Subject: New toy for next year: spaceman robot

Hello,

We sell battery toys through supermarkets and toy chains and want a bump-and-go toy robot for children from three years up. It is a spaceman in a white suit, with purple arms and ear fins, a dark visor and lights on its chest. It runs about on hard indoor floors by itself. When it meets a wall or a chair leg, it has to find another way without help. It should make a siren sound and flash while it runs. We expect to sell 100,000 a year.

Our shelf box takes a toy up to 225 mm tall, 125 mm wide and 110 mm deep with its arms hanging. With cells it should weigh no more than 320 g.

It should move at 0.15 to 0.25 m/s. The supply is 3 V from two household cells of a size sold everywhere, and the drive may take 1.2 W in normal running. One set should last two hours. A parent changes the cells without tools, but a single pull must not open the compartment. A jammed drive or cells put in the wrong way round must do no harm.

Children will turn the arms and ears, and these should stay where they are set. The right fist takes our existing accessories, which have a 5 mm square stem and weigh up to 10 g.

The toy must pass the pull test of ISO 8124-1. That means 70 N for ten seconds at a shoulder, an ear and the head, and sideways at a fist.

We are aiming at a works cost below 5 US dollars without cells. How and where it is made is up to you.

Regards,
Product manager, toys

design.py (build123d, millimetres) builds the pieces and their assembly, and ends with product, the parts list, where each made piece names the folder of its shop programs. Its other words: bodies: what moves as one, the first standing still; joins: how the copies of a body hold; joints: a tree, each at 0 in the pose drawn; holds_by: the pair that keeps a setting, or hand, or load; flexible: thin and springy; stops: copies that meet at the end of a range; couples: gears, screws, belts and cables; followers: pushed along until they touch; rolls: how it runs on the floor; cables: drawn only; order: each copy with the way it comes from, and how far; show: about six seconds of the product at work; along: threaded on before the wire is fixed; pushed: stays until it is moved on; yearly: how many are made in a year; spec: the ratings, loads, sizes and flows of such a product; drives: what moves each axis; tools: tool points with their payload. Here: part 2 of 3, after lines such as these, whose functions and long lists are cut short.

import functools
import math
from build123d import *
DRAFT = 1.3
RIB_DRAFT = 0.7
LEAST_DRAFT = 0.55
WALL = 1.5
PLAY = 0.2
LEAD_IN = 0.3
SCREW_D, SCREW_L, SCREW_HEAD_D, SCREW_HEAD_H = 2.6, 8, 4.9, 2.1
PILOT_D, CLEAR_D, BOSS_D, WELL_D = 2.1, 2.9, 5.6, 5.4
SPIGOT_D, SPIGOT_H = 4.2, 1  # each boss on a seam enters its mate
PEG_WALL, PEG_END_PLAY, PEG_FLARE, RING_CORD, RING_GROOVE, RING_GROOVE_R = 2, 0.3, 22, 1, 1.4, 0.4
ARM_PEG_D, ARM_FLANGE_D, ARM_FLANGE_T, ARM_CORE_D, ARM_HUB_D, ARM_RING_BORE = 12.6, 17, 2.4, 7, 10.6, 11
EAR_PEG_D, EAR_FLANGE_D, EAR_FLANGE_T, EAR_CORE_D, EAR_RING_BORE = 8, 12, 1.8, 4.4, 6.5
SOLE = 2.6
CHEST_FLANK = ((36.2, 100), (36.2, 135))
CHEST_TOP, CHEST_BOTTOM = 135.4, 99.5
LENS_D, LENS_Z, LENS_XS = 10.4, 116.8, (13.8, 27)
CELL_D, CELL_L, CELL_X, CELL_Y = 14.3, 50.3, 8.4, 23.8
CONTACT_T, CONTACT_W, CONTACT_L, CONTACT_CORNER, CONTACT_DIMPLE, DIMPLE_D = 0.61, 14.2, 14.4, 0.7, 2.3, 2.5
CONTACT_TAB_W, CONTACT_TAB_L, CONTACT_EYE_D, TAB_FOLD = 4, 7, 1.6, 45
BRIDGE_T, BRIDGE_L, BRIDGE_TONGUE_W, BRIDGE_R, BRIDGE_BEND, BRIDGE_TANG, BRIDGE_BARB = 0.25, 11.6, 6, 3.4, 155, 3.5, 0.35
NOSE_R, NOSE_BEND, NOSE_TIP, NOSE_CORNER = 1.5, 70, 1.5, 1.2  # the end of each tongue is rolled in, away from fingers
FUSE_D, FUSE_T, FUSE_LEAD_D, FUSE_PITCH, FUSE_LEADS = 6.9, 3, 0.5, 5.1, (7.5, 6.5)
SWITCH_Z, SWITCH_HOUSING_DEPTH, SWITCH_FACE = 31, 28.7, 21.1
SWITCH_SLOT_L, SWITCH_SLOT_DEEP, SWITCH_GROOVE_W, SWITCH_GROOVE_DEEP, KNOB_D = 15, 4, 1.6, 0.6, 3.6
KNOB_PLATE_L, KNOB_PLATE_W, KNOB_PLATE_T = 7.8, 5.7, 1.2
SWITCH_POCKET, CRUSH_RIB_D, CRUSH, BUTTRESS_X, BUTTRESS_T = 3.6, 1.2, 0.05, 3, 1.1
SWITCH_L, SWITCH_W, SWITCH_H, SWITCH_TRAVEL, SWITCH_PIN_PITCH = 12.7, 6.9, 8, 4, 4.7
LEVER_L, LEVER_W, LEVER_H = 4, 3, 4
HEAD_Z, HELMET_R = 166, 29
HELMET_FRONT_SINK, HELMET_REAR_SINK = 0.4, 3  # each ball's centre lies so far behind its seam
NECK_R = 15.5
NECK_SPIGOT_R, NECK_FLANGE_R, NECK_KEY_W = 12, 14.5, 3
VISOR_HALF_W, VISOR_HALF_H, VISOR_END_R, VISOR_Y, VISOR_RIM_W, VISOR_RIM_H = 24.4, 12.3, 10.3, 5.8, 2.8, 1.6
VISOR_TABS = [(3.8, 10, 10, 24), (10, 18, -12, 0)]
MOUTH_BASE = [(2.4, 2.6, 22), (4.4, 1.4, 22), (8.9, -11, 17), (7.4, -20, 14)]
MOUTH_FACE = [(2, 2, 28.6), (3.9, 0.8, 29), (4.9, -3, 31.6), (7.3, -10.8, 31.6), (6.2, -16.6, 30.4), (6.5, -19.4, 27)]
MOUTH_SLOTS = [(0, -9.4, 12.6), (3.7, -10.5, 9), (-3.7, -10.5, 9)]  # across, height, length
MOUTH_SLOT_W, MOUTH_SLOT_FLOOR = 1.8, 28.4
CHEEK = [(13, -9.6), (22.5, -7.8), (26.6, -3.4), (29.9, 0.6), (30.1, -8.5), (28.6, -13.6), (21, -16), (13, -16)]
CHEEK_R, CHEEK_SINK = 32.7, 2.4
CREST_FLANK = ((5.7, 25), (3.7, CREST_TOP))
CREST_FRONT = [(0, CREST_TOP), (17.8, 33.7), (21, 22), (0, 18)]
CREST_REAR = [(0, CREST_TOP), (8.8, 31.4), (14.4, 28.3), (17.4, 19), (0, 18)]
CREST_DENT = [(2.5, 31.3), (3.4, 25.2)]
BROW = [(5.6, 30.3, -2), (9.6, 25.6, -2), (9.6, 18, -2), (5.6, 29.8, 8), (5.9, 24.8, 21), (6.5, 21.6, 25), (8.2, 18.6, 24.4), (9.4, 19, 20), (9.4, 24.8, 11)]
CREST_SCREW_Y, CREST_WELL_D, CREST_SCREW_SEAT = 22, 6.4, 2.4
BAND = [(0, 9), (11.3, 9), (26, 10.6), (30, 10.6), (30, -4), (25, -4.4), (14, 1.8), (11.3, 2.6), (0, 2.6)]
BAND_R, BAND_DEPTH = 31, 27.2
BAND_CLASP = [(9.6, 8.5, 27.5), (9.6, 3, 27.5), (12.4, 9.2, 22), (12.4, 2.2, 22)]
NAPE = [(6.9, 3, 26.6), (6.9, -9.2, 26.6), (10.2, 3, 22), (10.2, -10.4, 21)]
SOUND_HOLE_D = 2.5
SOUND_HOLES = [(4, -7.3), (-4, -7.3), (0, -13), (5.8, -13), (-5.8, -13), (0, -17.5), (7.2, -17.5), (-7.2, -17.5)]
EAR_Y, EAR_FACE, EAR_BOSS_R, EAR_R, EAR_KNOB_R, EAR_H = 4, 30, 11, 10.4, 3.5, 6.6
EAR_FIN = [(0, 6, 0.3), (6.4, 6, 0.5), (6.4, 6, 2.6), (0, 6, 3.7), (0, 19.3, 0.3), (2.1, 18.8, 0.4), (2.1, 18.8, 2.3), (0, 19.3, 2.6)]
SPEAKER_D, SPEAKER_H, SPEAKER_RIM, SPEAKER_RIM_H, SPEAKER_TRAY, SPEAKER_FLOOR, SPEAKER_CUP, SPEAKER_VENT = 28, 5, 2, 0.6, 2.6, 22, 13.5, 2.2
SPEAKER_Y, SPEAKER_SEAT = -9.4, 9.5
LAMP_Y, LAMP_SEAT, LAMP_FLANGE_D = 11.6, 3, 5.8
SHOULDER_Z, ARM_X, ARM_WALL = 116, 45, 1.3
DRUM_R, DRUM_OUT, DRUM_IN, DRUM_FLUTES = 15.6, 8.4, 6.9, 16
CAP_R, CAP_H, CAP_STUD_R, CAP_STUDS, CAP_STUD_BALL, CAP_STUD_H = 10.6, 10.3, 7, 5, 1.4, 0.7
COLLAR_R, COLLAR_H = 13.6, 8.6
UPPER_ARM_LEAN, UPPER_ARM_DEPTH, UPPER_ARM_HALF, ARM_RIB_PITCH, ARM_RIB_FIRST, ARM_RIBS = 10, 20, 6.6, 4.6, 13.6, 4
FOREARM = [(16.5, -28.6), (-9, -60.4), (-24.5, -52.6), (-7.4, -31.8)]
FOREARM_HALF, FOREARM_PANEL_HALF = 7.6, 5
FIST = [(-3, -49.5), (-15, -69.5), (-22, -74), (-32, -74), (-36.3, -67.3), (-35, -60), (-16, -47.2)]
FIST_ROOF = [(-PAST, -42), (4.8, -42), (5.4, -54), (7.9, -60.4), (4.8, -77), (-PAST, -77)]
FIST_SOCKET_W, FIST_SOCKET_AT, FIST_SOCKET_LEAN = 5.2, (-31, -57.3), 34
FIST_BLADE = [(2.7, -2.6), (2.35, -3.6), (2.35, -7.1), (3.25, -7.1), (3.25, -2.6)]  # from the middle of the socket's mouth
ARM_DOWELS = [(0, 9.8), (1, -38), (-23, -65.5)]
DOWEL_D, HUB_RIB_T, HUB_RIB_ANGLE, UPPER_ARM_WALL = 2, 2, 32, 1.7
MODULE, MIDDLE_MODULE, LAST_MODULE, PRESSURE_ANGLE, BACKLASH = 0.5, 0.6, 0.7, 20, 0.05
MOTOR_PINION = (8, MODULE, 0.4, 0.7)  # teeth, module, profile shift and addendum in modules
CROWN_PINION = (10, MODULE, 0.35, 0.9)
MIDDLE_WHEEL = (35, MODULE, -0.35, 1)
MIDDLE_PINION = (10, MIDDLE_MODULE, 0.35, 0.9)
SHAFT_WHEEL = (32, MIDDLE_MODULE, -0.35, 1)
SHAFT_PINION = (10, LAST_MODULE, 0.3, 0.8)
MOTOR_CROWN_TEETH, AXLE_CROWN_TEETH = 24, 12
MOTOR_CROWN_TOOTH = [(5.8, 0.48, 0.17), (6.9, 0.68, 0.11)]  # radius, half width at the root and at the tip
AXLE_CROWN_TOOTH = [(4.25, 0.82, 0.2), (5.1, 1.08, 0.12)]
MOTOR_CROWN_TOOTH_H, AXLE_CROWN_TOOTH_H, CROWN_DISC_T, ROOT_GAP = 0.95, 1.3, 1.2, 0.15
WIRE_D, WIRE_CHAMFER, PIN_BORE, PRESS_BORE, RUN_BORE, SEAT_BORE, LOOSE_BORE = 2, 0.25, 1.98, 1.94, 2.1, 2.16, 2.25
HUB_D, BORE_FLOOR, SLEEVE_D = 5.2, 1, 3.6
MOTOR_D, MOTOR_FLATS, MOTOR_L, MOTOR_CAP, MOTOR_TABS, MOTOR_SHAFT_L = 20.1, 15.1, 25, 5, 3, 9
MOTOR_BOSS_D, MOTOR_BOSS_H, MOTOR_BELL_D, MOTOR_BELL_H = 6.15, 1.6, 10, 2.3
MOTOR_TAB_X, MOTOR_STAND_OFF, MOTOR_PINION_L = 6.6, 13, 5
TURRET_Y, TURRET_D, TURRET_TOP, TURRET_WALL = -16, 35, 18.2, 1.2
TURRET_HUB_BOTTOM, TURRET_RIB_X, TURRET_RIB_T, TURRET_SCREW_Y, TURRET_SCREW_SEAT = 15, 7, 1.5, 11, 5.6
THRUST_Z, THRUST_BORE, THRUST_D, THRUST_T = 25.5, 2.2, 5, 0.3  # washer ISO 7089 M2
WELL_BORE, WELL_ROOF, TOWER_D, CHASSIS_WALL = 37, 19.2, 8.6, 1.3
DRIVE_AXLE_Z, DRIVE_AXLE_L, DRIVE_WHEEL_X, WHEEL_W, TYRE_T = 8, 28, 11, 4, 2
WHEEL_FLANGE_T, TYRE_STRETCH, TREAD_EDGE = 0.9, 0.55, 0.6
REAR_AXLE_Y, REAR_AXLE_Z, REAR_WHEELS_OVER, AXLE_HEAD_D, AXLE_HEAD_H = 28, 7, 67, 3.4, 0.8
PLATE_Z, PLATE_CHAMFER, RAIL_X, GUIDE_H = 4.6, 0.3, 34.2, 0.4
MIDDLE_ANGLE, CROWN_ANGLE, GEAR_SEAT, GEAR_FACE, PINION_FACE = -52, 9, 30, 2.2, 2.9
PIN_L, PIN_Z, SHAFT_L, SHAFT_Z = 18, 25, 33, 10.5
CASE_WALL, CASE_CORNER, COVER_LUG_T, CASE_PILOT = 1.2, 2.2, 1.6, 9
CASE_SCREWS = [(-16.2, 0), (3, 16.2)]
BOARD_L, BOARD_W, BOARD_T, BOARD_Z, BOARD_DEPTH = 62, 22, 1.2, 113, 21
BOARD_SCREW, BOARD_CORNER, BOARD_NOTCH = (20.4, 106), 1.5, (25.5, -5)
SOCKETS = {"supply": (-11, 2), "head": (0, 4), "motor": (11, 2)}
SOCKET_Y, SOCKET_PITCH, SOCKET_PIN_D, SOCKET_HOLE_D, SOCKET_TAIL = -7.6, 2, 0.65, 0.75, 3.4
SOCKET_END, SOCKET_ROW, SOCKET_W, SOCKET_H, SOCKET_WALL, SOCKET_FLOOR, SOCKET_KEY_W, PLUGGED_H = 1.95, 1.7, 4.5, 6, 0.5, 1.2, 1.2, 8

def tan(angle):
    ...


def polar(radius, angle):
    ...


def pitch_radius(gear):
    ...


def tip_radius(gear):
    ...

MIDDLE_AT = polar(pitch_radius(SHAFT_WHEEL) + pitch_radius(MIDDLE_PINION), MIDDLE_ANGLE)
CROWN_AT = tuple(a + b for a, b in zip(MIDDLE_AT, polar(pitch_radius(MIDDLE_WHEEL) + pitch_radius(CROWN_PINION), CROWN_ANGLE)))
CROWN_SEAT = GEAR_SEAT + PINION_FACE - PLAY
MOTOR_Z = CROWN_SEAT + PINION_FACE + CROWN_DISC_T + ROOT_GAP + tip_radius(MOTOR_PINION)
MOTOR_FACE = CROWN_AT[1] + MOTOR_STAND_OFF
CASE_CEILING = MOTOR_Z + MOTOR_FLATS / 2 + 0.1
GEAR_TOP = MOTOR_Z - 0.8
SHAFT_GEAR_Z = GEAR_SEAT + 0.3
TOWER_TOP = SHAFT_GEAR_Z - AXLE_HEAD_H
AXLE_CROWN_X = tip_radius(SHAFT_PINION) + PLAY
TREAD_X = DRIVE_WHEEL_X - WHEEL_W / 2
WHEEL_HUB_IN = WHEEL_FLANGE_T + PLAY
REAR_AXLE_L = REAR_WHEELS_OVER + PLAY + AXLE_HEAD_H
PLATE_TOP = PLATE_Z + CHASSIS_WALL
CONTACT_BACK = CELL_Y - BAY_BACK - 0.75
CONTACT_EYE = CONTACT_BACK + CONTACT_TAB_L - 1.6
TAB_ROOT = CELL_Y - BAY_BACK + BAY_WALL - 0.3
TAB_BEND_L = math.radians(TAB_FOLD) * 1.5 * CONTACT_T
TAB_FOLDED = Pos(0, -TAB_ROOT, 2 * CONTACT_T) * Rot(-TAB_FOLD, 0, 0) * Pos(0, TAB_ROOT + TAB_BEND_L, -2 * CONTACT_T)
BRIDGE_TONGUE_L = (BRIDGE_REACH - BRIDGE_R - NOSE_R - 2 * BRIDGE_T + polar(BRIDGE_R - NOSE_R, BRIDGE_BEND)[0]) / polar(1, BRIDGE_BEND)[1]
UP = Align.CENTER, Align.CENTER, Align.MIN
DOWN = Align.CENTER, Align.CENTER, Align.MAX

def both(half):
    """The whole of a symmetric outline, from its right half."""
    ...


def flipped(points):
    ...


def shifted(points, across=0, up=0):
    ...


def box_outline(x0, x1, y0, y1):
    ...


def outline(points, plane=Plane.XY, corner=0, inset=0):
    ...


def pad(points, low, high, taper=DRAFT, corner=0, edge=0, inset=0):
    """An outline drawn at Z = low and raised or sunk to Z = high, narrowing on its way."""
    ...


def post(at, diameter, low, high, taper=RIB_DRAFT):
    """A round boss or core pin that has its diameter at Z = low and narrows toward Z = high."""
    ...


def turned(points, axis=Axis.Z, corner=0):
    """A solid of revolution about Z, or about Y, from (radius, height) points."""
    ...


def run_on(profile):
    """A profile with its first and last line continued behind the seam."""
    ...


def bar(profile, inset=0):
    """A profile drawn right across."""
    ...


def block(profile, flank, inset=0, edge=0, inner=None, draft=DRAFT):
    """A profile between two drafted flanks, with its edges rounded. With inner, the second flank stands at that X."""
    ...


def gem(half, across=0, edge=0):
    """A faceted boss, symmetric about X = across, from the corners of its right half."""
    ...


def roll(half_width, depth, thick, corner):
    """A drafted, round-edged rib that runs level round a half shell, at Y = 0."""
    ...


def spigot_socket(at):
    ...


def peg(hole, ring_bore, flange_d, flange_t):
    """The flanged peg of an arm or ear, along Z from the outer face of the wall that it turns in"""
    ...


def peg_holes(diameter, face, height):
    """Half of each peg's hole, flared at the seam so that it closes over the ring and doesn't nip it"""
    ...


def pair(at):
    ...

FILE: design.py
def make_lens_pair():
    pitch = LENS_XS[1] - LENS_XS[0]
    top, dip = WALL + 0.6, WALL + 0.1
    rings = [(0, top), (1, top), (1.5, dip), (2.2, top), (2.8, top), (3.5, dip), (4.2, top), (LENS_D / 2 - 0.35, top), (LENS_D / 2 - 0.05, top - 0.4), (LENS_D / 2, -1.2), (0, -1.2)]
    with BuildPart() as lenses:
        with BuildSketch():  # the flange behind the chest
            RectangleRounded(pitch + 5, LENS_D + 2.4, 1)
        extrude(amount=-1.2)
        with Locations((-pitch / 2, 0), (pitch / 2, 0)):
            add(turned(rings))
            add(post((0, 0), LENS_D - 2.8, -1.3, top - 1.6, 3), mode=Mode.SUBTRACT)
    return lenses.part


def make_knob():
    """Sits loose on the switch's lever; its plate keeps it behind the slot, and when pushed in it lands on the switch's frame."""
    socket = SWITCH_HOUSING_DEPTH - WALL - PLAY - KNOB_PLATE_T - SWITCH_FACE - PLAY
    with BuildPart() as knob:
        add(pad(box_outline(-KNOB_PLATE_L / 2, KNOB_PLATE_L / 2, -KNOB_PLATE_W / 2, KNOB_PLATE_W / 2), 0, KNOB_PLATE_T))
        add(pad(box_outline(-3.3, 3.3, -2.8, 2.8), 0, -socket, RIB_DRAFT))
        add(post((0, 0), KNOB_D, KNOB_PLATE_T, 7.2))
        fillet(knob.faces().sort_by(Axis.Z)[-1].edges(), 1.3)
        with BuildSketch(Plane.XY.offset(-socket)):
            Rectangle(LEVER_L + PLAY, LEVER_W + PLAY)
        extrude(amount=LEVER_H + 0.1, mode=Mode.SUBTRACT)
        add(post((0, 0), 2, -1, 5.6), mode=Mode.SUBTRACT)
    return knob.part


def contact_outline():
    return both([(CONTACT_W / 2, CONTACT_L / 2), (CONTACT_W / 2, -CONTACT_BACK), (CONTACT_TAB_W / 2, -CONTACT_BACK), (CONTACT_TAB_W / 2, -CONTACT_BACK - CONTACT_TAB_L)])


def contact_blank():
    """Drawn about its dimple, with the solder tab still flat."""
    with BuildPart() as contact:
        extrude(outline(contact_outline(), corner=CONTACT_CORNER), CONTACT_T)
        with Locations((0, 0, CONTACT_T)):
            Cone(DIMPLE_D / 2 + CONTACT_DIMPLE, DIMPLE_D / 2, CONTACT_DIMPLE, align=UP)
        Cone(DIMPLE_D / 2 + CONTACT_DIMPLE, DIMPLE_D / 2, CONTACT_DIMPLE, align=UP, mode=Mode.SUBTRACT)
        with Locations((0, -CONTACT_EYE)):
            Cylinder(CONTACT_EYE_D / 2, 3, mode=Mode.SUBTRACT)
    return contact.part


def make_contact():
    """Its tab is pushed through the bay's back wall and folded up behind it."""
    with BuildPart() as tab:
        add(contact_blank())
        split(bisect_by=Plane.XZ.offset(TAB_ROOT + TAB_BEND_L))
    with BuildPart() as contact:
        add(contact_blank())
        split(bisect_by=Plane.XZ.offset(TAB_ROOT), keep=Keep.BOTTOM)
        revolve(contact.faces().sort_by(Axis.Y)[0], Axis((0, -TAB_ROOT, 2 * CONTACT_T), (-1, 0, 0)), TAB_FOLD)
        add(TAB_FOLDED * tab.part)
    return contact.part


def bridge_outline(tip):
    """The flat of the bridge, with its tongues running out to Y = tip."""
    half, edge = CELL_X + CONTACT_W / 2, BRIDGE_L - 1
    inner, outer = CELL_X - BRIDGE_TONGUE_W / 2, CELL_X + BRIDGE_TONGUE_W / 2
    tang = CONTACT_TAB_W / 2
    barb = [(tang, -0.6), (tang + BRIDGE_BARB, -0.6), (tang + BRIDGE_BARB, -1), (tang - 0.3, -BRIDGE_TANG)]
    return both([(inner, edge), (inner, tip), (outer, tip), (outer, edge), (half, edge), (half, 0), (tang, 0), *barb])


def make_bridge():
    """Joins the tops of the cells with two curled tongues; the barbs of its tang bite into the bay's back wall. Drawn upside down"""
    with BuildPart() as bridge:
        extrude(outline(bridge_outline(BRIDGE_L)), BRIDGE_T)
        with BuildSketch(Plane.YZ) as tongue:
            with BuildLine():
                curl = JernArc((BRIDGE_L, BRIDGE_T / 2), (1, 0), BRIDGE_R + BRIDGE_T / 2, BRIDGE_BEND)
                arm = PolarLine(curl @ 1, BRIDGE_TONGUE_L, BRIDGE_BEND)
                nose = JernArc(arm @ 1, arm % 1, NOSE_R + BRIDGE_T / 2, NOSE_BEND)
                tip = PolarLine(nose @ 1, NOSE_TIP, BRIDGE_BEND + NOSE_BEND)
            trace(line_width=BRIDGE_T)
        with BuildPart(mode=Mode.PRIVATE) as leaf:
            extrude(tongue.sketch, BRIDGE_TONGUE_W / 2, both=True)
            fillet(leaf.faces().sort_by_distance((0, (tip @ 1).X, (tip @ 1).Y))[0].edges().sort_by(SortBy.LENGTH)[:2], NOSE_CORNER)
        with Locations((CELL_X, 0), (-CELL_X, 0)):
            add(leaf.part)
    return bridge.part


# ---------------------------------------------------------------- helmet

NECK_SEAT = CHEST_TOP - HEAD_Z + 0.05  # the neck stands on the chest
NECK_UNDER = NECK_SEAT - PEG_WALL - 0.3  # and its flange lies under the chest's wall
NECK_END = NECK_UNDER - 2
VISOR_INSIDE, VISOR_BACK = HELMET_R - WALL - 1.1, 11.3


def ball(radius, sink):
    """A ball that has this radius on the seam."""
    return Solid.make_sphere(math.hypot(radius, sink), Plane((0, 0, -sink), x_dir=(0, 0, -1), z_dir=(0, 1, 0)))


def ear_boss(inset):
    inset *= PEG_WALL / WALL
    cone = [(0, 18), (EAR_BOSS_R - inset + 0.3, 18), (EAR_BOSS_R - inset, EAR_FACE - inset - 0.5), (0, EAR_FACE - inset + 0.1)]
    return [Pos(0, EAR_Y, -0.3) * Rot(0, turn, 0) * Rot(0, 0, -90) * turned(cone) for turn in (90, -90)]


def neck(inset):
    bore = NECK_SPIGOT_R - PEG_WALL
    if inset:
        inset *= PEG_WALL / WALL
        return turned([(0, NECK_END - 1), (NECK_SPIGOT_R - inset, NECK_END - 1), (NECK_SPIGOT_R - inset, NECK_SEAT + inset), (NECK_R - inset, NECK_SEAT + inset + 0.6), (NECK_R - inset, -20), (0, -20)], Axis.Y)
    return turned([(0, NECK_END - bore * 0.06), (NECK_FLANGE_R, NECK_END + (NECK_FLANGE_R - bore) * 0.06), (NECK_FLANGE_R, NECK_UNDER - 0.3), (NECK_SPIGOT_R, NECK_UNDER), (NECK_SPIGOT_R, NECK_SEAT),
                   (NECK_R, NECK_SEAT + 0.4), (NECK_R, -20), (0, -20)], Axis.Y)


def visor_prism(grow, height=36):
    """The visor's oval of four arcs, drawn out along Z."""
    end_x = VISOR_HALF_W - VISOR_END_R
    crown = (end_x**2 + VISOR_HALF_H**2 - VISOR_END_R**2) / (2 * (VISOR_HALF_H - VISOR_END_R))
    out_x, out_y = polar(VISOR_END_R + grow, math.degrees(math.atan2(crown - VISOR_HALF_H, end_x)))
    with BuildPart() as prism:
        with BuildSketch(Location((0, VISOR_Y))):
            with BuildLine():
                for s in (1, -1):
                    ThreePointArc((s * (end_x + out_x), -s * out_y), (s * (VISOR_HALF_W + grow), 0), (s * (end_x + out_x), s * out_y))
                    ThreePointArc((s * (end_x + out_x), s * out_y), (0, s * (VISOR_HALF_H + grow)), (-s * (end_x + out_x), s * out_y))
            make_face()
        extrude(amount=height, taper=RIB_DRAFT)
    return prism.part


def visor_window():
    """The opening, which widens toward the front, down to the room inside the helmet."""
    return Pos(0, 0, 36) * visor_prism(0.3, 32).mirror(Plane.XY) - ball(HELMET_R - WALL - 0.5, HELMET_FRONT_SINK)


def cheek(inset):
    with BuildPart() as guard:
        add(pad(CHEEK, -1, 34, 1, inset=inset))
        add(ball(CHEEK_R - 2.3 * inset, CHEEK_SINK), mode=Mode.INTERSECT)
        if inset:
            split(bisect_by=Plane((0, -7, 0), z_dir=(0, -1, -tan(DRAFT))))
        else:
            fillet(guard.faces().filter_by(GeomType.SPHERE).edges(), 0.8)
    return guard.part


@functools.cache
def face_skin(inset=0):
    """The front half of the helmet as one solid; with an inset, the room inside it."""
    with BuildPart() as skin:
        add(ball(HELMET_R - inset, HELMET_FRONT_SINK))
        add([neck(inset), *ear_boss(inset)])
        add(block(CREST_FRONT, CREST_FLANK, inset, 0.8))
        add([cheek(inset), cheek(inset).mirror(Plane.YZ)])
        if inset:
            add(pad(both([(2.6, -3.4), (5.6, -10.8), (5, -17)]), 12, MOUTH_SLOT_FLOOR + 0.3 - inset, 1))
            add(pad(both([(3.3, 24.6), (6.4, 19.6)]), 8, 21.6 - inset, 1))
        else:
            with BuildPart(mode=Mode.PRIVATE) as rim:
                add(visor_prism(VISOR_RIM_W + 0.2))
                add(ball(HELMET_R + VISOR_RIM_H, HELMET_FRONT_SINK), mode=Mode.INTERSECT)
                fillet(rim.faces().filter_by(GeomType.SPHERE).edges(), 1.1)
            add([rim.part, gem(BROW)])
            add(visor_window(), mode=Mode.SUBTRACT)
            fillet([e for f in skin.faces().filter_by(GeomType.SPHERE) if f.radius > HELMET_R + 1 for wire in f.inner_wires() for e in wire.edges()], 0.4)
            add(gem(MOUTH_BASE + MOUTH_FACE))
        split(bisect_by=Plane.XY.offset(-0.2 if inset else 0))
    return skin.part


@functools.cache
def nape_skin(inset=0):
    """The rear half of the helmet as one solid; with an inset, the room inside it."""
    with BuildPart() as skin:
        add(ball(HELMET_R - inset, HELMET_REAR_SINK))
        add([neck(inset), *ear_boss(inset)])
        add(block(CREST_REAR, CREST_FLANK, inset, 0.8))
        if not inset:
            with BuildPart(mode=Mode.PRIVATE) as band:
                add(pad(both(BAND), -1, BAND_DEPTH, 1))
                add(ball(BAND_R, HELMET_REAR_SINK), mode=Mode.INTERSECT)
            with BuildPart(mode=Mode.PRIVATE) as ridge:
                revolve(outline(both([(5.6, 30.6), (10.4, 24.9)]), Plane.XY.offset(-4.4)), Axis((0, 0, -4.4), (1, 0, 0)), 78)
            add([band.part, ridge.part, gem(NAPE), gem(BAND_CLASP)])
        split(bisect_by=Plane.XY.offset(-0.2 if inset else 0))
    return skin.part


def make_ear():
    with BuildPart() as ear:
        with BuildSketch(Plane.XZ):
            with BuildLine():
                Polyline((0, EAR_H), (0, -0.1), (EAR_R, 0.25), (EAR_R, 1.6))
                ThreePointArc((EAR_R, 1.6), (8, 3.5), (EAR_KNOB_R, 4.3))
                Line((EAR_KNOB_R, 4.3), (EAR_KNOB_R, 5))
                ThreePointArc((EAR_KNOB_R, 5), (2.3, EAR_H - 0.4), (0, EAR_H))
            make_face()
        revolve(axis=Axis.Z)
        add([gem(EAR_FIN), Rot(0, 180, 0) * peg(EAR_PEG_D, EAR_RING_BORE, EAR_FLANGE_D, EAR_FLANGE_T)])
        add(ear_core(), mode=Mode.SUBTRACT)
    return ear.part


def ear_core():
    return post((0, 0), EAR_CORE_D, -5, EAR_H - 2.6)


def ear_holes():
    return peg_holes(EAR_PEG_D, EAR_FACE, EAR_Y)


def neck_key():
    return pad(box_outline(-NECK_KEY_W / 2, NECK_KEY_W / 2, NECK_UNDER - 1, NECK_SEAT + 1), NECK_SPIGOT_R - 1, NECK_FLANGE_R - 0.5)


def make_helmet_front():
    with BuildPart() as room:
        add(face_skin(WALL))
        add(post((0, CREST_SCREW_Y), BOSS_D + 0.4, 24, 0), mode=Mode.SUBTRACT)
    with BuildPart() as helmet:
        add([face_skin(), neck_key()])
        add(room.part, mode=Mode.SUBTRACT)
        add(post((0, CREST_SCREW_Y), SPIGOT_D, 0, -SPIGOT_H))
        add([*ear_holes(), post((0, CREST_SCREW_Y), PILOT_D + 0.05, -2, 11, LEAST_DRAFT)], mode=Mode.SUBTRACT)
        add(pad(both(CREST_DENT), 22, 15) - bar(run_on(CREST_FRONT), 0.5), mode=Mode.SUBTRACT)
        with BuildSketch(Plane.XY.offset(MOUTH_SLOT_FLOOR)):
            for x, y, length in MOUTH_SLOTS:
                with Locations((x, y)):
                    SlotOverall(length, MOUTH_SLOT_W, rotation=90)
        extrude(amount=4, taper=-2, mode=Mode.SUBTRACT)
    return helmet.part


def crest_tube(grow, foot):
    return post((0, CREST_SCREW_Y), CREST_WELL_D + 2 * grow, 22, foot)


def make_helmet_rear():
    with BuildPart() as room:
        add(nape_skin(WALL))
        add([crest_tube(1.4, 0), pad(box_outline(-4.5, 4.5, CREST_SCREW_Y, CREST_SCREW_Y + 4.9), 22, 0, RIB_DRAFT)], mode=Mode.SUBTRACT)
        with BuildPart(mode=Mode.SUBTRACT):  # the loudspeaker's seat
            add(post((0, SPEAKER_Y), SPEAKER_D + 0.2, 27, SPEAKER_SEAT, 0.6))
            add(post((0, SPEAKER_Y), SPEAKER_D - 2.2, SPEAKER_SEAT, 28, 0.6), mode=Mode.SUBTRACT)
        with BuildPart(mode=Mode.SUBTRACT):  # the lamp's holder, with a slit for its leads
            add(post((0, LAMP_Y), LAMP_FLANGE_D + 2.8, 26, LAMP_SEAT - 1))
            add([post((0, LAMP_Y), LAMP_FLANGE_D + 0.25, LAMP_SEAT - 1, LAMP_SEAT, 0), post((0, LAMP_Y), LAMP_FLANGE_D - 0.8, LAMP_SEAT, 27, 0.5)], mode=Mode.SUBTRACT)
            add(pad(box_outline(-6, 6, LAMP_Y - 1.3, LAMP_Y + 1.3), LAMP_SEAT - 2, LAMP_SEAT + 9), mode=Mode.SUBTRACT)
    with BuildPart() as helmet:
        add([nape_skin(), neck_key()])
        add(room.part, mode=Mode.SUBTRACT)
        add([spigot_socket((0, CREST_SCREW_Y)), *ear_holes()], mode=Mode.SUBTRACT)
        add([crest_tube(0, CREST_SCREW_SEAT), post((0, CREST_SCREW_Y), CLEAR_D, -1, CREST_SCREW_SEAT + 1, 0)], mode=Mode.SUBTRACT)
        add([post(at, SOUND_HOLE_D, 15, 30, 0) for at in SOUND_HOLES], mode=Mode.SUBTRACT)
    return helmet.part


def make_visor():
    """Stands in the helmet's opening; four tabs are cemented behind the rim"""
    with BuildPart() as visor:
        add(visor_prism(-0.15) & ball(HELMET_R - 0.3, HELMET_FRONT_SINK))
        with BuildPart():
            add([pad(points, 0, 30, RIB_DRAFT) for tab in VISOR_TABS for points in (box_outline(*tab), flipped(box_outline(*tab)))])
            add(visor_prism(2.4), mode=Mode.INTERSECT)
            add(ball(HELMET_R - WALL - 0.08, HELMET_FRONT_SINK), mode=Mode.INTERSECT)
        add(ball(VISOR_INSIDE, HELMET_FRONT_SINK), mode=Mode.SUBTRACT)
        add(pad(both([(x, y) for x, y, _ in MOUTH_BASE]), 31, 15, RIB_DRAFT, inset=-0.4), mode=Mode.SUBTRACT)
        split(bisect_by=Plane.XY.offset(VISOR_BACK))
    return visor.part


# ---------------------------------------------------------------- arms

COLLAR_GAP = ARM_X - CHEST_FLANK[0][0]
FLANGE_UNDER = COLLAR_GAP + PEG_WALL + PEG_END_PLAY


def forearm_panel(a, b):
    """The raised panel on the forearm's face between two of its corners."""
    along = Vector(b) - Vector(a)
    out = Vector(-along.Y, along.X).normalized()
    corners = [Vector(a) + along * share + out * proud for share, proud in ((0.2, 0.7), (0.9, 0.7), (0.9, -1), (0.2, -1))]
    return pad([(c.X, c.Y) for c in corners], 0, FOREARM_PANEL_HALF, 2)


@functools.cache
def arm_skin(outer, inset=0):
    """Half an arm as one solid; with an inset, the room inside it."""
    with BuildPart() as skin:
        with BuildPart():
            drum_h = (DRUM_OUT if outer else DRUM_IN) - inset
            add(post((0, 0), 2 * (DRUM_R - 1.3 * inset), -1, drum_h, DRAFT))
        fillet(skin.faces().sort_by(Axis.Z)[-1].edges(), (2.6 if outer else 0.9) - inset / 2)
        if not inset:
            with PolarLocations(DRUM_R + 0.25, DRUM_FLUTES, 180 / DRUM_FLUTES):
                add(post((0, 0), 2.5, 10, -2, 2), mode=Mode.SUBTRACT)
        add(post((0, 0), 2 * ((CAP_R if outer else COLLAR_R) - inset), 4, CAP_H - inset if outer else COLLAR_H - 0.3 - inset * PEG_WALL / ARM_WALL, 3))
        if not inset:
            fillet(skin.faces().sort_by(Axis.Z)[-1].edges(), 0.7)
            if outer:
                with Locations((0, 0, CAP_H + CAP_STUD_H - CAP_STUD_BALL)):
                    with PolarLocations(CAP_STUD_R, CAP_STUDS, 90):
                        Sphere(CAP_STUD_BALL)
                add(post((0, 0), 5, CAP_H - 0.5, CAP_H + 0.5, 20))
            else:
                add(turned([(0, COLLAR_H - 1), (COLLAR_R - 2, COLLAR_H - 1), (COLLAR_R - 2, COLLAR_H - 0.3), (0, COLLAR_H + 0.1)]))
                add(Pos(0, 0, COLLAR_GAP) * peg(ARM_PEG_D, ARM_RING_BORE, ARM_FLANGE_D, ARM_FLANGE_T))
        with Locations(Rot(0, 0, UPPER_ARM_LEAN)):
            side, wall = UPPER_ARM_DEPTH / 2 - 1.4, inset * UPPER_ARM_WALL / ARM_WALL
            add(pad([(-side, -8), (-side, -37), (4.2, -37), (side, -33.1), (side, -8)], -1, UPPER_ARM_HALF - 1.4 - wall, inset=wall))
            for k in range(ARM_RIBS if not inset else 0):
                add(Pos(0, -ARM_RIB_FIRST - k * ARM_RIB_PITCH) * roll(UPPER_ARM_DEPTH / 2, UPPER_ARM_HALF, ARM_RIB_PITCH - 0.5, 3))
        add(pad(FOREARM, -1, FOREARM_HALF - inset, DRAFT, 1.2, 0 if inset else 0.8, inset))
        with BuildPart():
            add(pad(FIST, -1, 10 if outer else FOREARM_HALF - 0.8 - inset, DRAFT, 2, 0 if inset or outer else 0.8, inset))
            if outer:
                add(bar(FIST_ROOF, inset), mode=Mode.INTERSECT)
        if not inset:
            add([forearm_panel(*FOREARM[:2]), forearm_panel(*FOREARM[2:])])
        split(bisect_by=Plane.XY.offset(-0.5 if inset else 0))
    return skin.part


def fist_socket():
    half = FIST_SOCKET_W / 2
    return Location(FIST_SOCKET_AT, FIST_SOCKET_LEAN) * pad(box_outline(-half, half, -2.5, 2), -1, half)


def fist_blades():
    """Two springs behind the socket; a stem 5 wide pushes each aside by 0.1"""
    return [Location(FIST_SOCKET_AT, FIST_SOCKET_LEAN) * pad(points, FOREARM_HALF, 0, LEAST_DRAFT) for points in (FIST_BLADE, flipped(FIST_BLADE))]


def peg_core():
    return post((0, 0), ARM_CORE_D + 0.3, -1, FLANGE_UNDER + 0.4, 1)


def arm_half(outer, right):
    """The halves meet on three dowels and are cemented, at the rim and at the hub; the inner one carries the flanged shoulder peg."""
    with BuildPart() as room:
        add(arm_skin(outer, ARM_WALL))
        add([post(at, DOWEL_D + (2.4 if outer else 1), 10, 0) for at in ARM_DOWELS], mode=Mode.SUBTRACT)
        add(post((0, 0), ARM_HUB_D - (0.6 if outer else 0), CAP_H, 0), mode=Mode.SUBTRACT)  # the peg's hub
        with Locations(*[Rot(0, 0, UPPER_ARM_LEAN + s * HUB_RIB_ANGLE) for s in (1, -1)]):  # its ribs run on into the walls of the upper arm
            add(pad(box_outline(-HUB_RIB_T / 2, HUB_RIB_T / 2, -DRUM_R, 0 if outer else DRUM_R), CAP_H, 0, LEAST_DRAFT), mode=Mode.SUBTRACT)
        if outer:
            add(post((0, 0), ARM_CORE_D + 0.3, -0.5, CAP_H - ARM_WALL, 1))
        if outer and right:
            add(fist_blades(), mode=Mode.SUBTRACT)
    with BuildPart() as half:
        add(arm_skin(outer))
        add(room.part, mode=Mode.SUBTRACT)
        if outer:
            add([post(at, DOWEL_D + 0.25, -1, 5, LEAST_DRAFT) for at in ARM_DOWELS], mode=Mode.SUBTRACT)
        else:
            add([post(at, DOWEL_D, 0, -2.5, 2) for at in ARM_DOWELS])
            add(peg_core(), mode=Mode.SUBTRACT)
        if right:
            add(fist_socket(), mode=Mode.SUBTRACT)
        if outer == right:
            mirror(about=Plane.YZ, mode=Mode.REPLACE)
    return half.part


def make_left_arm_outer():
    return arm_half(outer=True, right=False)


def make_left_arm_inner():
    return arm_half(outer=False, right=False)


def make_right_arm_outer():
    return arm_half(outer=True, right=True)


def make_right_arm_inner():
    return arm_half(outer=False, right=True)


# ---------------------------------------------------------------- drive, drawn about the turret's axis


def spur(gear, turn=0):
    """An involute gear's outline, with a tooth at that angle."""
    teeth, module, shift, _ = gear
    pitch, tip = pitch_radius(gear), tip_radius(gear)
    base, root = polar(pitch, PRESSURE_ANGLE)[0], pitch - module * (1.25 - shift)
    thick = module * (math.pi / 2 + 2 * shift * tan(PRESSURE_ANGLE)) - BACKLASH

    def involute(radius):
        angle = math.acos(min(1, base / radius))
        return math.tan(angle) - angle

    def half_angle(radius):
        return math.degrees(thick / (2 * pitch) + involute(pitch) - involute(radius))

    foot = max(base, root)
    with BuildSketch() as sketch:
        with BuildLine():
            for k in range(teeth):
                middle = turn + 360 * k / teeth
                for side in (-1, 1):
                    ThreePointArc(*[polar(r, middle + side * half_angle(r)) for r in (foot, (foot + tip) / 2, tip)])
                    if root < base:
                        Line(*[polar(r, middle + side * half_angle(r)) for r in (root, foot)])
                Line(polar(tip, middle - half_angle(tip)), polar(tip, middle + half_angle(tip)))
                Line(polar(root, middle + half_angle(root)), polar(root, middle + 360 / teeth - half_angle(root)))
        make_face()
    return sketch.sketch


def crown(teeth, tooth, height):
    """A disc under Z = 0 with teeth that stand on its face."""
    with BuildPart() as wheel:
        Cylinder(tooth[1][0] + 0.15, CROWN_DISC_T, align=DOWN)
        with PolarLocations(0, teeth):
            ConvexPolyhedron([(r, side * half, z) for r, root, tip in tooth for half, z in ((root, 0), (tip, height)) for side in (1, -1)])
    return wheel.part


def bore(diameter, mouth, end, at=(0, 0), taper=0):
    """A hole from its chamfered mouth at Z = mouth to Z = end."""
    radius, throat = diameter / 2, mouth + math.copysign(LEAD_IN, end - mouth)
    return Pos(*at) * turned([(0, mouth), (radius + LEAD_IN, mouth), (radius, throat), (radius - abs(end - throat) * tan(taper), end), (0, end)])


def make_motor_pinion():
    with BuildPart() as pinion:
        extrude(spur(MOTOR_PINION), MOTOR_PINION_L + BORE_FLOOR)
        add(bore(PRESS_BORE, 0, MOTOR_PINION_L), mode=Mode.SUBTRACT)
    return pinion.part


def make_crown_gear():
    with BuildPart() as gear:
        extrude(spur(CROWN_PINION, CROWN_ANGLE + 180 / CROWN_PINION[0]), PINION_FACE)
        with Locations((0, 0, PINION_FACE + CROWN_DISC_T)):
            add(crown(MOTOR_CROWN_TEETH, MOTOR_CROWN_TOOTH, MOTOR_CROWN_TOOTH_H))
        add(post((0, 0), HUB_D, PINION_FACE + CROWN_DISC_T, GEAR_TOP - CROWN_SEAT))
        add(bore(RUN_BORE, 0, GEAR_TOP - CROWN_SEAT), mode=Mode.SUBTRACT)
    return gear.part


def make_middle_gear():
    with BuildPart() as gear:
        extrude(spur(MIDDLE_PINION, MIDDLE_ANGLE + 180 / MIDDLE_PINION[0]), PINION_FACE)
        extrude(Pos(0, 0, PINION_FACE) * spur(MIDDLE_WHEEL, CROWN_ANGLE), GEAR_FACE)
        add(post((0, 0), HUB_D, PINION_FACE + GEAR_FACE, GEAR_TOP - GEAR_SEAT))
        add(bore(RUN_BORE, 0, GEAR_TOP - GEAR_SEAT), mode=Mode.SUBTRACT)
    return gear.part

def make_shaft_gear():
    with BuildPart() as gear:
        extrude(spur(SHAFT_WHEEL, MIDDLE_ANGLE), GEAR_FACE)
        add(post((0, 0), HUB_D, GEAR_FACE, GEAR_TOP - SHAFT_GEAR_Z))
        add(bore(PRESS_BORE, 0, GEAR_TOP - SHAFT_GEAR_Z), mode=Mode.SUBTRACT)
    return gear.part


def make_shaft_pinion():
    """Drawn upside down. Pressed home on the shaft's end, it leaves the turret 0.3 of end play."""
    length = TURRET_HUB_BOTTOM - 0.3 - SHAFT_Z
    with BuildPart() as pinion:
        extrude(Pos(0, 0, -length) * spur(SHAFT_PINION, 180 / SHAFT_PINION[0]), length + BORE_FLOOR)
        add(bore(PRESS_BORE, -length, 0), mode=Mode.SUBTRACT)
    return pinion.part


def make_axle_crown():
    """Its shoulder takes the teeth's thrust at a rib of the turret; its sleeve runs in that rib, and the wheel beyond presses it to its place."""
    end = AXLE_CROWN_X - TREAD_X + WHEEL_HUB_IN
    with BuildPart() as gear:
        add(crown(AXLE_CROWN_TEETH, AXLE_CROWN_TOOTH, AXLE_CROWN_TOOTH_H))
        add([post((0, 0), HUB_D, -CROWN_DISC_T, AXLE_CROWN_X - TURRET_RIB_X + TURRET_RIB_T / 2), post((0, 0), SLEEVE_D, -CROWN_DISC_T, end, 0)])
        add(bore(PRESS_BORE, 0, end), mode=Mode.SUBTRACT)
    return gear.part


def wire_profile(length):
    return [(0, 0), (WIRE_D / 2 - WIRE_CHAMFER, 0), (WIRE_D / 2, WIRE_CHAMFER), (WIRE_D / 2, length - WIRE_CHAMFER), (WIRE_D / 2 - WIRE_CHAMFER, length), (0, length)]


def make_gear_pin():
    return turned(wire_profile(PIN_L))


def upright_shaft_profile():
    """A wire with a collar, which its gear is pressed against."""
    wire, low, high = wire_profile(SHAFT_L), TOWER_TOP - SHAFT_Z, SHAFT_GEAR_Z - SHAFT_Z
    return [*wire[:3], (WIRE_D / 2, low), (AXLE_HEAD_D / 2, low), (AXLE_HEAD_D / 2, high), (WIRE_D / 2, high), *wire[3:]]


def make_upright_shaft():
    return turned(upright_shaft_profile())


def make_drive_axle():
    return turned(wire_profile(DRIVE_AXLE_L))


def rear_axle_profile():
    """A plain wire, with a head that keeps the loose wheel on."""
    neck, rim = REAR_AXLE_L - AXLE_HEAD_H, AXLE_HEAD_D / 2
    return [*wire_profile(REAR_AXLE_L)[:3], (WIRE_D / 2, neck), (rim, neck), (rim, REAR_AXLE_L - WIRE_CHAMFER), (rim - WIRE_CHAMFER, REAR_AXLE_L), (0, REAR_AXLE_L)]


def make_rear_axle():
    return turned(rear_axle_profile())


def wheel(radius, flange, hole, axle_end, floor):
    """A wheel whose tread runs from Z = 0 outward, cored from the outer side."""
    with BuildPart() as solid:
        Cylinder(radius, WHEEL_W, align=UP)
        if flange:
            Cylinder(radius + flange, WHEEL_FLANGE_T, align=DOWN)
        else:
            fillet(solid.edges().filter_by(GeomType.CIRCLE), TREAD_EDGE)
        add(post((0, 0), 2 * radius - 2.6, WHEEL_W, 0.5 if flange else 1.3, 2), mode=Mode.SUBTRACT)
        add([post((0, 0), HUB_D, 0, axle_end + floor), post((0, 0), HUB_D, 0, -WHEEL_HUB_IN)])
        add(bore(hole, -WHEEL_HUB_IN, axle_end), mode=Mode.SUBTRACT)
    return solid.part


def make_drive_wheel():
    return wheel(DRIVE_AXLE_Z - TYRE_T, 0.7, PRESS_BORE, DRIVE_AXLE_L / 2 - TREAD_X, BORE_FLOOR)


def make_rear_wheel():
    return wheel(REAR_AXLE_Z, 0, PRESS_BORE, WHEEL_W, BORE_FLOOR)


def make_rear_idle_wheel():
    return wheel(REAR_AXLE_Z, 0, LOOSE_BORE, WHEEL_W, 0)


def make_tyre():
    with BuildPart() as tyre:
        add(turned(box_outline(DRIVE_AXLE_Z - TYRE_T - TYRE_STRETCH / 2, DRIVE_AXLE_Z, 0, WHEEL_W)))
        fillet(tyre.edges().filter_by(GeomType.CIRCLE).group_by(SortBy.RADIUS)[-1], 0.8)
    return tyre.part


def turret_cup(height, floor):
    """Either half of the turret, from the axle's plane along Z: a cup with two ribs that bear the axle."""
    with BuildPart() as cup:
        add(post((0, 0), TURRET_D, 0, height))
        fillet(cup.faces().sort_by(Axis.Z)[-1].edges(), 1)
        add(post((0, 0), TURRET_D - 2 * TURRET_WALL, 0, height - floor), mode=Mode.SUBTRACT)
        for x, hole in ((TURRET_RIB_X, SLEEVE_D + PLAY), (-TURRET_RIB_X, SEAT_BORE)):
            add(pad(box_outline(x - TURRET_RIB_T / 2, x + TURRET_RIB_T / 2, -5, 5), height - floor, 0, RIB_DRAFT))
            with Locations((x, 0)):
                Cylinder(hole / 2, TURRET_RIB_T + 1, rotation=(0, 90, 0), mode=Mode.SUBTRACT)
    return cup.part


def turret_bore():
    return bore(RUN_BORE, THRUST_Z - DRIVE_AXLE_Z, TURRET_HUB_BOTTOM - DRIVE_AXLE_Z)


def make_turret():
    """Swivels on the upright shaft, in a hub five diameters long whose end carries the thrust washer."""
    top = TURRET_TOP - DRIVE_AXLE_Z
    with BuildPart() as turret:
        add(turret_cup(top, TURRET_WALL))
        add([post((0, 0), HUB_D, top, THRUST_Z - DRIVE_AXLE_Z), post((0, 0), HUB_D, top - 1, TURRET_HUB_BOTTOM - DRIVE_AXLE_Z)])
        add(turret_bore(), mode=Mode.SUBTRACT)
        for y in (TURRET_SCREW_Y, -TURRET_SCREW_Y):
            add(post((0, y), BOSS_D, top - 1, -1))
            add(post((0, y), PILOT_D + 0.1, -1, top - TURRET_WALL, LEAST_DRAFT), mode=Mode.SUBTRACT)
    return turret.part


def sump(grow, low):
    half_l, half_w = AXLE_CROWN_X + CROWN_DISC_T + 0.5 + grow, 3.8 + grow
    return pad(box_outline(-half_l, half_l, -half_w, half_w), low, AXLE_CROWN_TOOTH[1][0] + 0.45 + grow, edge=0.3 + grow / 2)


def make_turret_cover():
    """Drawn upside down; the turret's bosses sit in its two sockets, and the axle's crown runs in its sump."""
    depth, seat = DRIVE_AXLE_Z - SOLE, DRIVE_AXLE_Z - TURRET_SCREW_SEAT
    with BuildPart() as cover:
        add([turret_cup(depth, TURRET_WALL), sump(1, depth - 0.2)])
        add(sump(0, 2), mode=Mode.SUBTRACT)
        for y in (TURRET_SCREW_Y, -TURRET_SCREW_Y):
            add(post((0, y), WELL_D + 2.4, depth - 1, 0))
            add([post((0, y), BOSS_D, 0, 1, 0), post((0, y), WELL_D, depth, seat), post((0, y), CLEAR_D, 0, depth, 0)], mode=Mode.SUBTRACT)
        for s in (1, -1):
            add(pad(box_outline(s * (TURRET_RIB_X + TURRET_RIB_T / 2 + 0.1), s * (DRIVE_WHEEL_X + WHEEL_W / 2 + 0.5), -7.4, 7.4), depth - 1.3, depth + 1, 0, 0.8), mode=Mode.SUBTRACT)
    return cover.part


CASE_LEFT, CASE_RIGHT = (CROWN_AT[0] + s * (MOTOR_D / 2 + PLAY + CASE_WALL) for s in (-1, 1))
CASE_NOSE = tip_radius(SHAFT_WHEEL) + 0.8 + CASE_WALL
CASE_FRONT, CASE_BACK = MIDDLE_AT[1] - tip_radius(MIDDLE_WHEEL) - 0.8 - CASE_WALL, MOTOR_FACE + MOTOR_L + PLAY + CASE_WALL
CASE = [(-CASE_NOSE, CASE_NOSE), (-CASE_NOSE, -6), (1.5, CASE_FRONT), (CASE_RIGHT, CASE_FRONT), (CASE_RIGHT, CASE_BACK), (CASE_LEFT, CASE_BACK), (CASE_LEFT, CASE_NOSE)]
PLATE = [(2, -50.9), (5.8, -54.8), (31.7, -54.8), (35.8, -50.7), (37, 0), (36.6, 20.3), (28.3, 20.3), (28.3, 39.9), (2.5, 39.9), (2.5, 37.6)]
ARCH_X = 25.2, 28.2


def case_notches(rim):
    """The seats of the motor's two bosses and the way out for its terminals, on the gearbox's split."""
    with BuildPart() as notches:
        with Locations((CROWN_AT[0], MOTOR_FACE, rim)):
            Cylinder(MOTOR_BOSS_D / 2 + 0.05, 5, rotation=(90, 0, 0))
        with Locations((CROWN_AT[0], MOTOR_FACE + MOTOR_L + 1, rim)):
            Cylinder(MOTOR_BELL_D / 2 + 0.05, 3, rotation=(90, 0, 0))
            Box(2 * MOTOR_TAB_X + 2.4, 3, 4)
    return notches.part


def case_half(far, rim=0):
    """Walls and motor wall of the gearbox, from its split at Z = rim to its floor or ceiling at Z = far."""
    lean = abs(far - rim) * tan(LEAST_DRAFT)
    with BuildPart() as walls:
        add(pad(CASE, far, rim, LEAST_DRAFT, CASE_CORNER, inset=-lean) if far < rim else pad(CASE, rim, far + CASE_WALL, LEAST_DRAFT, CASE_CORNER, 0.8))
        add(pad(CASE, rim, far, LEAST_DRAFT, CASE_CORNER + 0.2, inset=CASE_WALL), mode=Mode.SUBTRACT)
        add(pad(box_outline(11, CASE_RIGHT - 0.7, MOTOR_FACE - 0.1 - CASE_WALL, MOTOR_FACE - 0.1), far, rim, LEAST_DRAFT, inset=-lean))
        add(case_notches(rim), mode=Mode.SUBTRACT)
    return walls.part


def axle_tunnels():
    """Open downward under each arch; between the arches the rear axle lies on the plate."""
    with BuildPart() as tunnels:
        for s in (1, -1):
            with BuildSketch(Plane.YZ.offset(s * (ARCH_X[0] - 0.2))):
                with Locations((REAR_AXLE_Y - TURRET_Y, REAR_AXLE_Z - 2.1)):
                    SlotCenterToCenter(4, LOOSE_BORE, rotation=90)
            extrude(amount=s * 4)
    return tunnels.part


def chassis_hollows():
    """What is opened from below: the turret's well, the tower that its hub stands in, and the feet of the bosses on its roof."""
    well = post((0, 0), WELL_BORE + 0.4, PLATE_Z, WELL_ROOF)
    tower = post((0, 0), HUB_D + 1.1, WELL_ROOF, THRUST_Z + THRUST_T, 3.5)
    return [well, tower, post(MIDDLE_AT, HUB_D - 2.2, WELL_ROOF, PIN_Z - CHASSIS_WALL), *[post(at, BOSS_D - 2.2, WELL_ROOF, MOTOR_Z - CASE_PILOT - CHASSIS_WALL) for at in CASE_SCREWS]]


def make_chassis():
    roof, switch_back = WELL_ROOF + CHASSIS_WALL, SWITCH_FACE - SWITCH_H - TURRET_Y
    with BuildPart() as chassis:
        add(pad(shifted(both(PLATE), up=-TURRET_Y), PLATE_Z, PLATE_TOP, 0))
        chamfer(chassis.edges().filter_by(Axis.Z, reverse=True), PLATE_CHAMFER)
        guide = box_outline(RAIL_X - 2, RAIL_X + 2, -TURRET_Y - 9, -TURRET_Y - 2)  # fills the mouth of each rail's groove
        add([pad(points, face, face + way * GUIDE_H, 60) for points in (guide, flipped(guide)) for face, way in ((PLATE_TOP, 1), (PLATE_Z, -1))])
        add(case_half(PLATE_TOP, MOTOR_Z))
        add(post((0, 0), WELL_BORE + 2 * CHASSIS_WALL + 0.4, PLATE_TOP, roof))
        add(pad([(1.5, CASE_FRONT + 0.4), (9, CASE_FRONT + 0.4), (9, -10), (-8, -10)], PLATE_TOP, roof, LEAST_DRAFT))  # closes the wedge between well and wall
        add([post((0, 0), TOWER_D, roof, THRUST_Z + THRUST_T + CHASSIS_WALL), post((0, 0), HUB_D, roof, TOWER_TOP)])
        add([post(MIDDLE_AT, HUB_D, roof, GEAR_SEAT), post(CROWN_AT, HUB_D + 0.2, PLATE_TOP, CROWN_SEAT)])
        for x, y in CASE_SCREWS:
            add(post((x, y), BOSS_D + 0.3, roof, MOTOR_Z))
            add(pad(box_outline(x, x + 4.8, y - 0.8, y + 0.8), roof, MOTOR_Z, LEAST_DRAFT))
        for x in (BUTTRESS_X, -BUTTRESS_X):  # they stand behind the switch, under its pins
            add(pad(box_outline(x - BUTTRESS_T / 2, x + BUTTRESS_T / 2, CASE_NOSE - 0.6, switch_back - 0.15), SWITCH_Z - 1, PLATE_TOP, -LEAST_DRAFT))
        add([post(at, PILOT_D + 0.1, MOTOR_Z, MOTOR_Z - CASE_PILOT, LEAST_DRAFT) for at in CASE_SCREWS], mode=Mode.SUBTRACT)
        add(chassis_hollows(), mode=Mode.SUBTRACT)
        add([bore(RUN_BORE, TOWER_TOP, THRUST_Z), bore(PIN_BORE, GEAR_SEAT, PIN_Z, MIDDLE_AT), bore(PIN_BORE, CROWN_SEAT, PIN_Z, CROWN_AT)], mode=Mode.SUBTRACT)
        axle_y = REAR_AXLE_Y - TURRET_Y
        add([pad(box_outline(s * ARCH_X[0], s * ARCH_X[1], axle_y - 2.8, axle_y + 2.8), PLATE_TOP - PLATE_CHAMFER, REAR_AXLE_Z + 2.6) for s in (1, -1)])
        add(axle_tunnels(), mode=Mode.SUBTRACT)
    return chassis.part


def make_gearbox_cover():
    ceiling, mouth = CASE_CEILING - MOTOR_Z, GEAR_TOP + 0.4 - MOTOR_Z
    with BuildPart() as cover:
        add(case_half(ceiling))
        for x, y in CASE_SCREWS:
            add(pad(box_outline(x - 3, x + 4.8, y - 3, y + 3), 0, COVER_LUG_T, corner=0.7))
            add(post((x, y), CLEAR_D, -1, 3, 0), mode=Mode.SUBTRACT)
        for at in ((0, 0), MIDDLE_AT, CROWN_AT):
            add(post(at, 5, ceiling, mouth))
            add(bore(SEAT_BORE, mouth, ceiling - 0.2, at, LEAST_DRAFT), mode=Mode.SUBTRACT)
    return cover.part




def socket_pins(name):
    """Where a socket's pins stand on the board, from pin 1 on."""
    middle, pins = SOCKETS[name]
    return [(middle + ((pins - 1) / 2 - k) * SOCKET_PITCH, SOCKET_Y) for k in range(pins)]


def board_outline():
    """Its lower corners are notched for the gussets of the shoulders."""
    notch_x, notch_y = BOARD_NOTCH
    return outline(both([(notch_x, -BOARD_W / 2), (notch_x, notch_y), (BOARD_L / 2, notch_y), (BOARD_L / 2, BOARD_W / 2)]), corner=BOARD_CORNER)


def make_board():
    with BuildPart() as board:
        with BuildSketch():
            add(board_outline())
            with Locations(*pair((BOARD_SCREW[0], BOARD_SCREW[1] - BOARD_Z))):
                Circle(CLEAR_D / 2, mode=Mode.SUBTRACT)
            with Locations(*[at for name in SOCKETS for at in socket_pins(name)]):
                Circle(SOCKET_HOLE_D / 2, mode=Mode.SUBTRACT)
        extrude(amount=BOARD_T)
    return board.part


def socket_body(pins, inset, low, high):
    half = (pins - 1) * SOCKET_PITCH / 2 + SOCKET_END
    return pad(box_outline(-half, half, SOCKET_ROW - SOCKET_W, SOCKET_ROW), low, high, 0, inset=inset)


def socket_key(play):
    return pad(box_outline(play - SOCKET_KEY_W / 2, SOCKET_KEY_W / 2 - play, 0.6, SOCKET_ROW), SOCKET_FLOOR, SOCKET_H, 0)


def make_socket(pins):
    with BuildPart() as socket:
        add(socket_body(pins, 0, 0, SOCKET_H))
        add([socket_body(pins, SOCKET_WALL, SOCKET_FLOOR, SOCKET_H), socket_key(0)], mode=Mode.SUBTRACT)
        with Locations((0, 0, -SOCKET_TAIL)):
            with GridLocations(SOCKET_PITCH, 0, pins, 1):
                Cylinder(SOCKET_PIN_D / 2, SOCKET_TAIL + SOCKET_H - 1, align=UP)
    return socket.part


def make_plug(pins):
    """Drawn as it sits in its socket, a little tight; its rib lets it in one way round only."""
    with BuildPart() as plug:
        add([socket_body(pins, SOCKET_WALL - 0.01, SOCKET_FLOOR, SOCKET_H), socket_body(pins, 0, SOCKET_H, PLUGGED_H), socket_key(0.1)])
        with GridLocations(SOCKET_PITCH, 0, pins, 1):
            Cylinder(SOCKET_PIN_D / 2, SOCKET_H, align=UP, mode=Mode.SUBTRACT)
    return plug.part


def make_screw():
    with BuildPart() as screw:
        add(turned([(0, -SCREW_L), (0.25, -SCREW_L), (SCREW_D / 2, 2.1 - SCREW_L), (SCREW_D / 2, 0), (SCREW_HEAD_D / 2, 0), (SCREW_HEAD_D / 2, 1.2), (1.65, SCREW_HEAD_H), (0, SCREW_HEAD_H)]))
        with Locations((0, 0, SCREW_HEAD_H)):
            Box(2.8, 0.6, 2.4, mode=Mode.SUBTRACT)
            Box(0.6, 2.8, 2.4, mode=Mode.SUBTRACT)
    return screw.part


def make_thrust_washer():
    return turned(box_outline(THRUST_BORE / 2, THRUST_D / 2, 0, THRUST_T))


def make_ring(ring_bore):
    with BuildPart() as ring:
        Torus((ring_bore + RING_CORD) / 2, RING_CORD / 2)
    return ring.part


def make_cell():
    with BuildPart() as cell:
        Cylinder(CELL_D / 2, CELL_L - 1.2, align=UP)
        chamfer(cell.edges().filter_by(GeomType.CIRCLE), 0.4)
        Cylinder(2.55, CELL_L, align=UP)
    return cell.part


def make_motor():
    with BuildPart() as motor:
        for shrink, length in ((0, MOTOR_L - MOTOR_CAP), (1, MOTOR_L)):
            with BuildSketch():
                Circle((MOTOR_D - shrink) / 2)
                Rectangle(MOTOR_D + 1, MOTOR_FLATS - shrink, mode=Mode.INTERSECT)
            extrude(amount=-length)
        fillet(motor.faces().sort_by(Axis.Z)[-1].outer_wire().edges(), 0.9)
        Cylinder(MOTOR_BOSS_D / 2, MOTOR_BOSS_H, align=UP)
        Cylinder(WIRE_D / 2 + 0.02, 2 * MOTOR_BOSS_H + 2, mode=Mode.SUBTRACT)
        with Locations((0, 0, -MOTOR_L)):
            Cylinder(MOTOR_BELL_D / 2, MOTOR_BELL_H, align=DOWN)
            with Locations((MOTOR_TAB_X, 0), (-MOTOR_TAB_X, 0)):
                Box(0.4, 2, MOTOR_TABS, align=DOWN)
    return motor.part


def make_motor_shaft():
    with BuildPart() as shaft:
        add(post((0, 0), WIRE_D, -MOTOR_BOSS_H - 0.9, MOTOR_SHAFT_L, 0))
        chamfer(shaft.edges().group_by(Axis.Z)[-1], 0.2)
    return shaft.part


def make_capacitor():
    """A ceramic disc whose leads are bent out to the motor's terminals."""
    with BuildPart() as capacitor:
        with Locations((0, 0, -0.8)):
            Cylinder(2.2, 2)
        fillet(capacitor.edges().filter_by(GeomType.CIRCLE), 0.8)
        Cylinder(0.25, 2 * MOTOR_TAB_X + 1.6, rotation=(0, 90, 0))
    return capacitor.part


def make_fuse():
    """A polymer disc with two leads along Y; the long one lies on the Y axis and ends at the origin."""
    with BuildPart() as fuse:
        with Locations((-FUSE_PITCH / 2, -FUSE_LEADS[0])):
            Cylinder(FUSE_D / 2, FUSE_T)
        fillet(fuse.edges().filter_by(GeomType.CIRCLE), 1.2)
        for k, length in enumerate(FUSE_LEADS):
            with Locations((-k * FUSE_PITCH, length / 2 - FUSE_LEADS[0])):
                Cylinder(FUSE_LEAD_D / 2, length, rotation=(90, 0, 0))
    return fuse.part


def make_switch():
    with BuildPart() as switch:
        Box(SWITCH_L - 0.4, SWITCH_W - 0.4, SWITCH_H, align=UP)
        with Locations((0, 0, SWITCH_H)):
            Box(SWITCH_L, SWITCH_W, SWITCH_H - 0.8, align=DOWN)
            Box(LEVER_L + SWITCH_TRAVEL + 0.2, LEVER_W + 0.2, 2, mode=Mode.SUBTRACT)
        with Locations(*[(k * SWITCH_PIN_PITCH, 0, -1.2) for k in (-1, 0, 1)]):
            Box(1.2, 0.4, 4)
    return switch.part


def make_switch_lever():
    """Drawn at the off end of its travel."""
    with BuildPart() as lever:
        with Locations((-SWITCH_TRAVEL / 2, 0, SWITCH_H - 0.95)):
            Box(LEVER_L, LEVER_W, LEVER_H + 0.95, align=UP)
    return lever.part


def make_lamp():
    with BuildPart() as lamp:
        Cylinder(2.5, 8.6, align=UP)
        fillet(lamp.faces().sort_by(Axis.Z)[-1].edges(), 2.4)
        Cylinder(LAMP_FLANGE_D / 2, 1, align=UP)
        with Locations((1.25, 0), (-1.25, 0)):
            Box(0.5, 0.5, 4, align=DOWN)
    return lamp.part


def make_speaker_basket():
    a, b, g = SPEAKER_D / 2 - SPEAKER_RIM - 0.8, SPEAKER_FLOOR / 2, -SPEAKER_RIM_H
    with BuildPart() as basket:
        add(turned([(0, -SPEAKER_TRAY), (b, -SPEAKER_TRAY), (a, g), (SPEAKER_D / 2, g), (SPEAKER_D / 2, g - 0.5), (a + 0.5, g - 0.5), (b + 0.4, -SPEAKER_TRAY - 0.5), (0, -SPEAKER_TRAY - 0.5)]))
        with PolarLocations((SPEAKER_CUP + SPEAKER_FLOOR) / 4, 6):
            Cylinder(SPEAKER_VENT / 2, 20, mode=Mode.SUBTRACT)
        add(post((0, 0), SPEAKER_CUP, -SPEAKER_TRAY, -SPEAKER_H, 0))
        with Locations((0, -(SPEAKER_FLOOR + SPEAKER_CUP) / 4, -SPEAKER_TRAY - 0.5)):
            Box(5, 3.6, 0.8, align=DOWN)  # solder pads
    return basket.part


def make_speaker_cone():
    """The cone, with the gasket on its rim."""
    a, g, low = SPEAKER_D / 2 - SPEAKER_RIM, -SPEAKER_RIM_H, 0.6 - SPEAKER_TRAY
    return turned([(0, low + 1.2), (4.9, low), (a - 2.8, g), (SPEAKER_D / 2, g), (SPEAKER_D / 2, 0), (a, 0), (a, g + 0.25), (a - 2.8, g + 0.25), (4.9, low + 0.25), (0, low + 1.45)])


# ---------------------------------------------------------------- assembly

FRONT = Location(Plane.XZ)  # a piece's Z points forward
REAR = Location(Plane((0, 0, 0), x_dir=(-1, 0, 0), z_dir=(0, 1, 0)))
LEFT = Location(Plane.YZ)
RIGHT = Location(Plane((0, 0, 0), x_dir=(0, -1, 0), z_dir=(-1, 0, 0)))
UNDER = Rot(180, 0, 0)
HEAD = Pos(0, 0, HEAD_Z)
GEARBOX = Pos(0, TURRET_Y, 0)
DRIVE_AXLE = Pos(0, TURRET_Y, DRIVE_AXLE_Z)
REAR_AXLE = Pos(0, REAR_AXLE_Y, REAR_AXLE_Z)
MOTOR = GEARBOX * Pos(CROWN_AT[0], MOTOR_FACE, MOTOR_Z) * FRONT
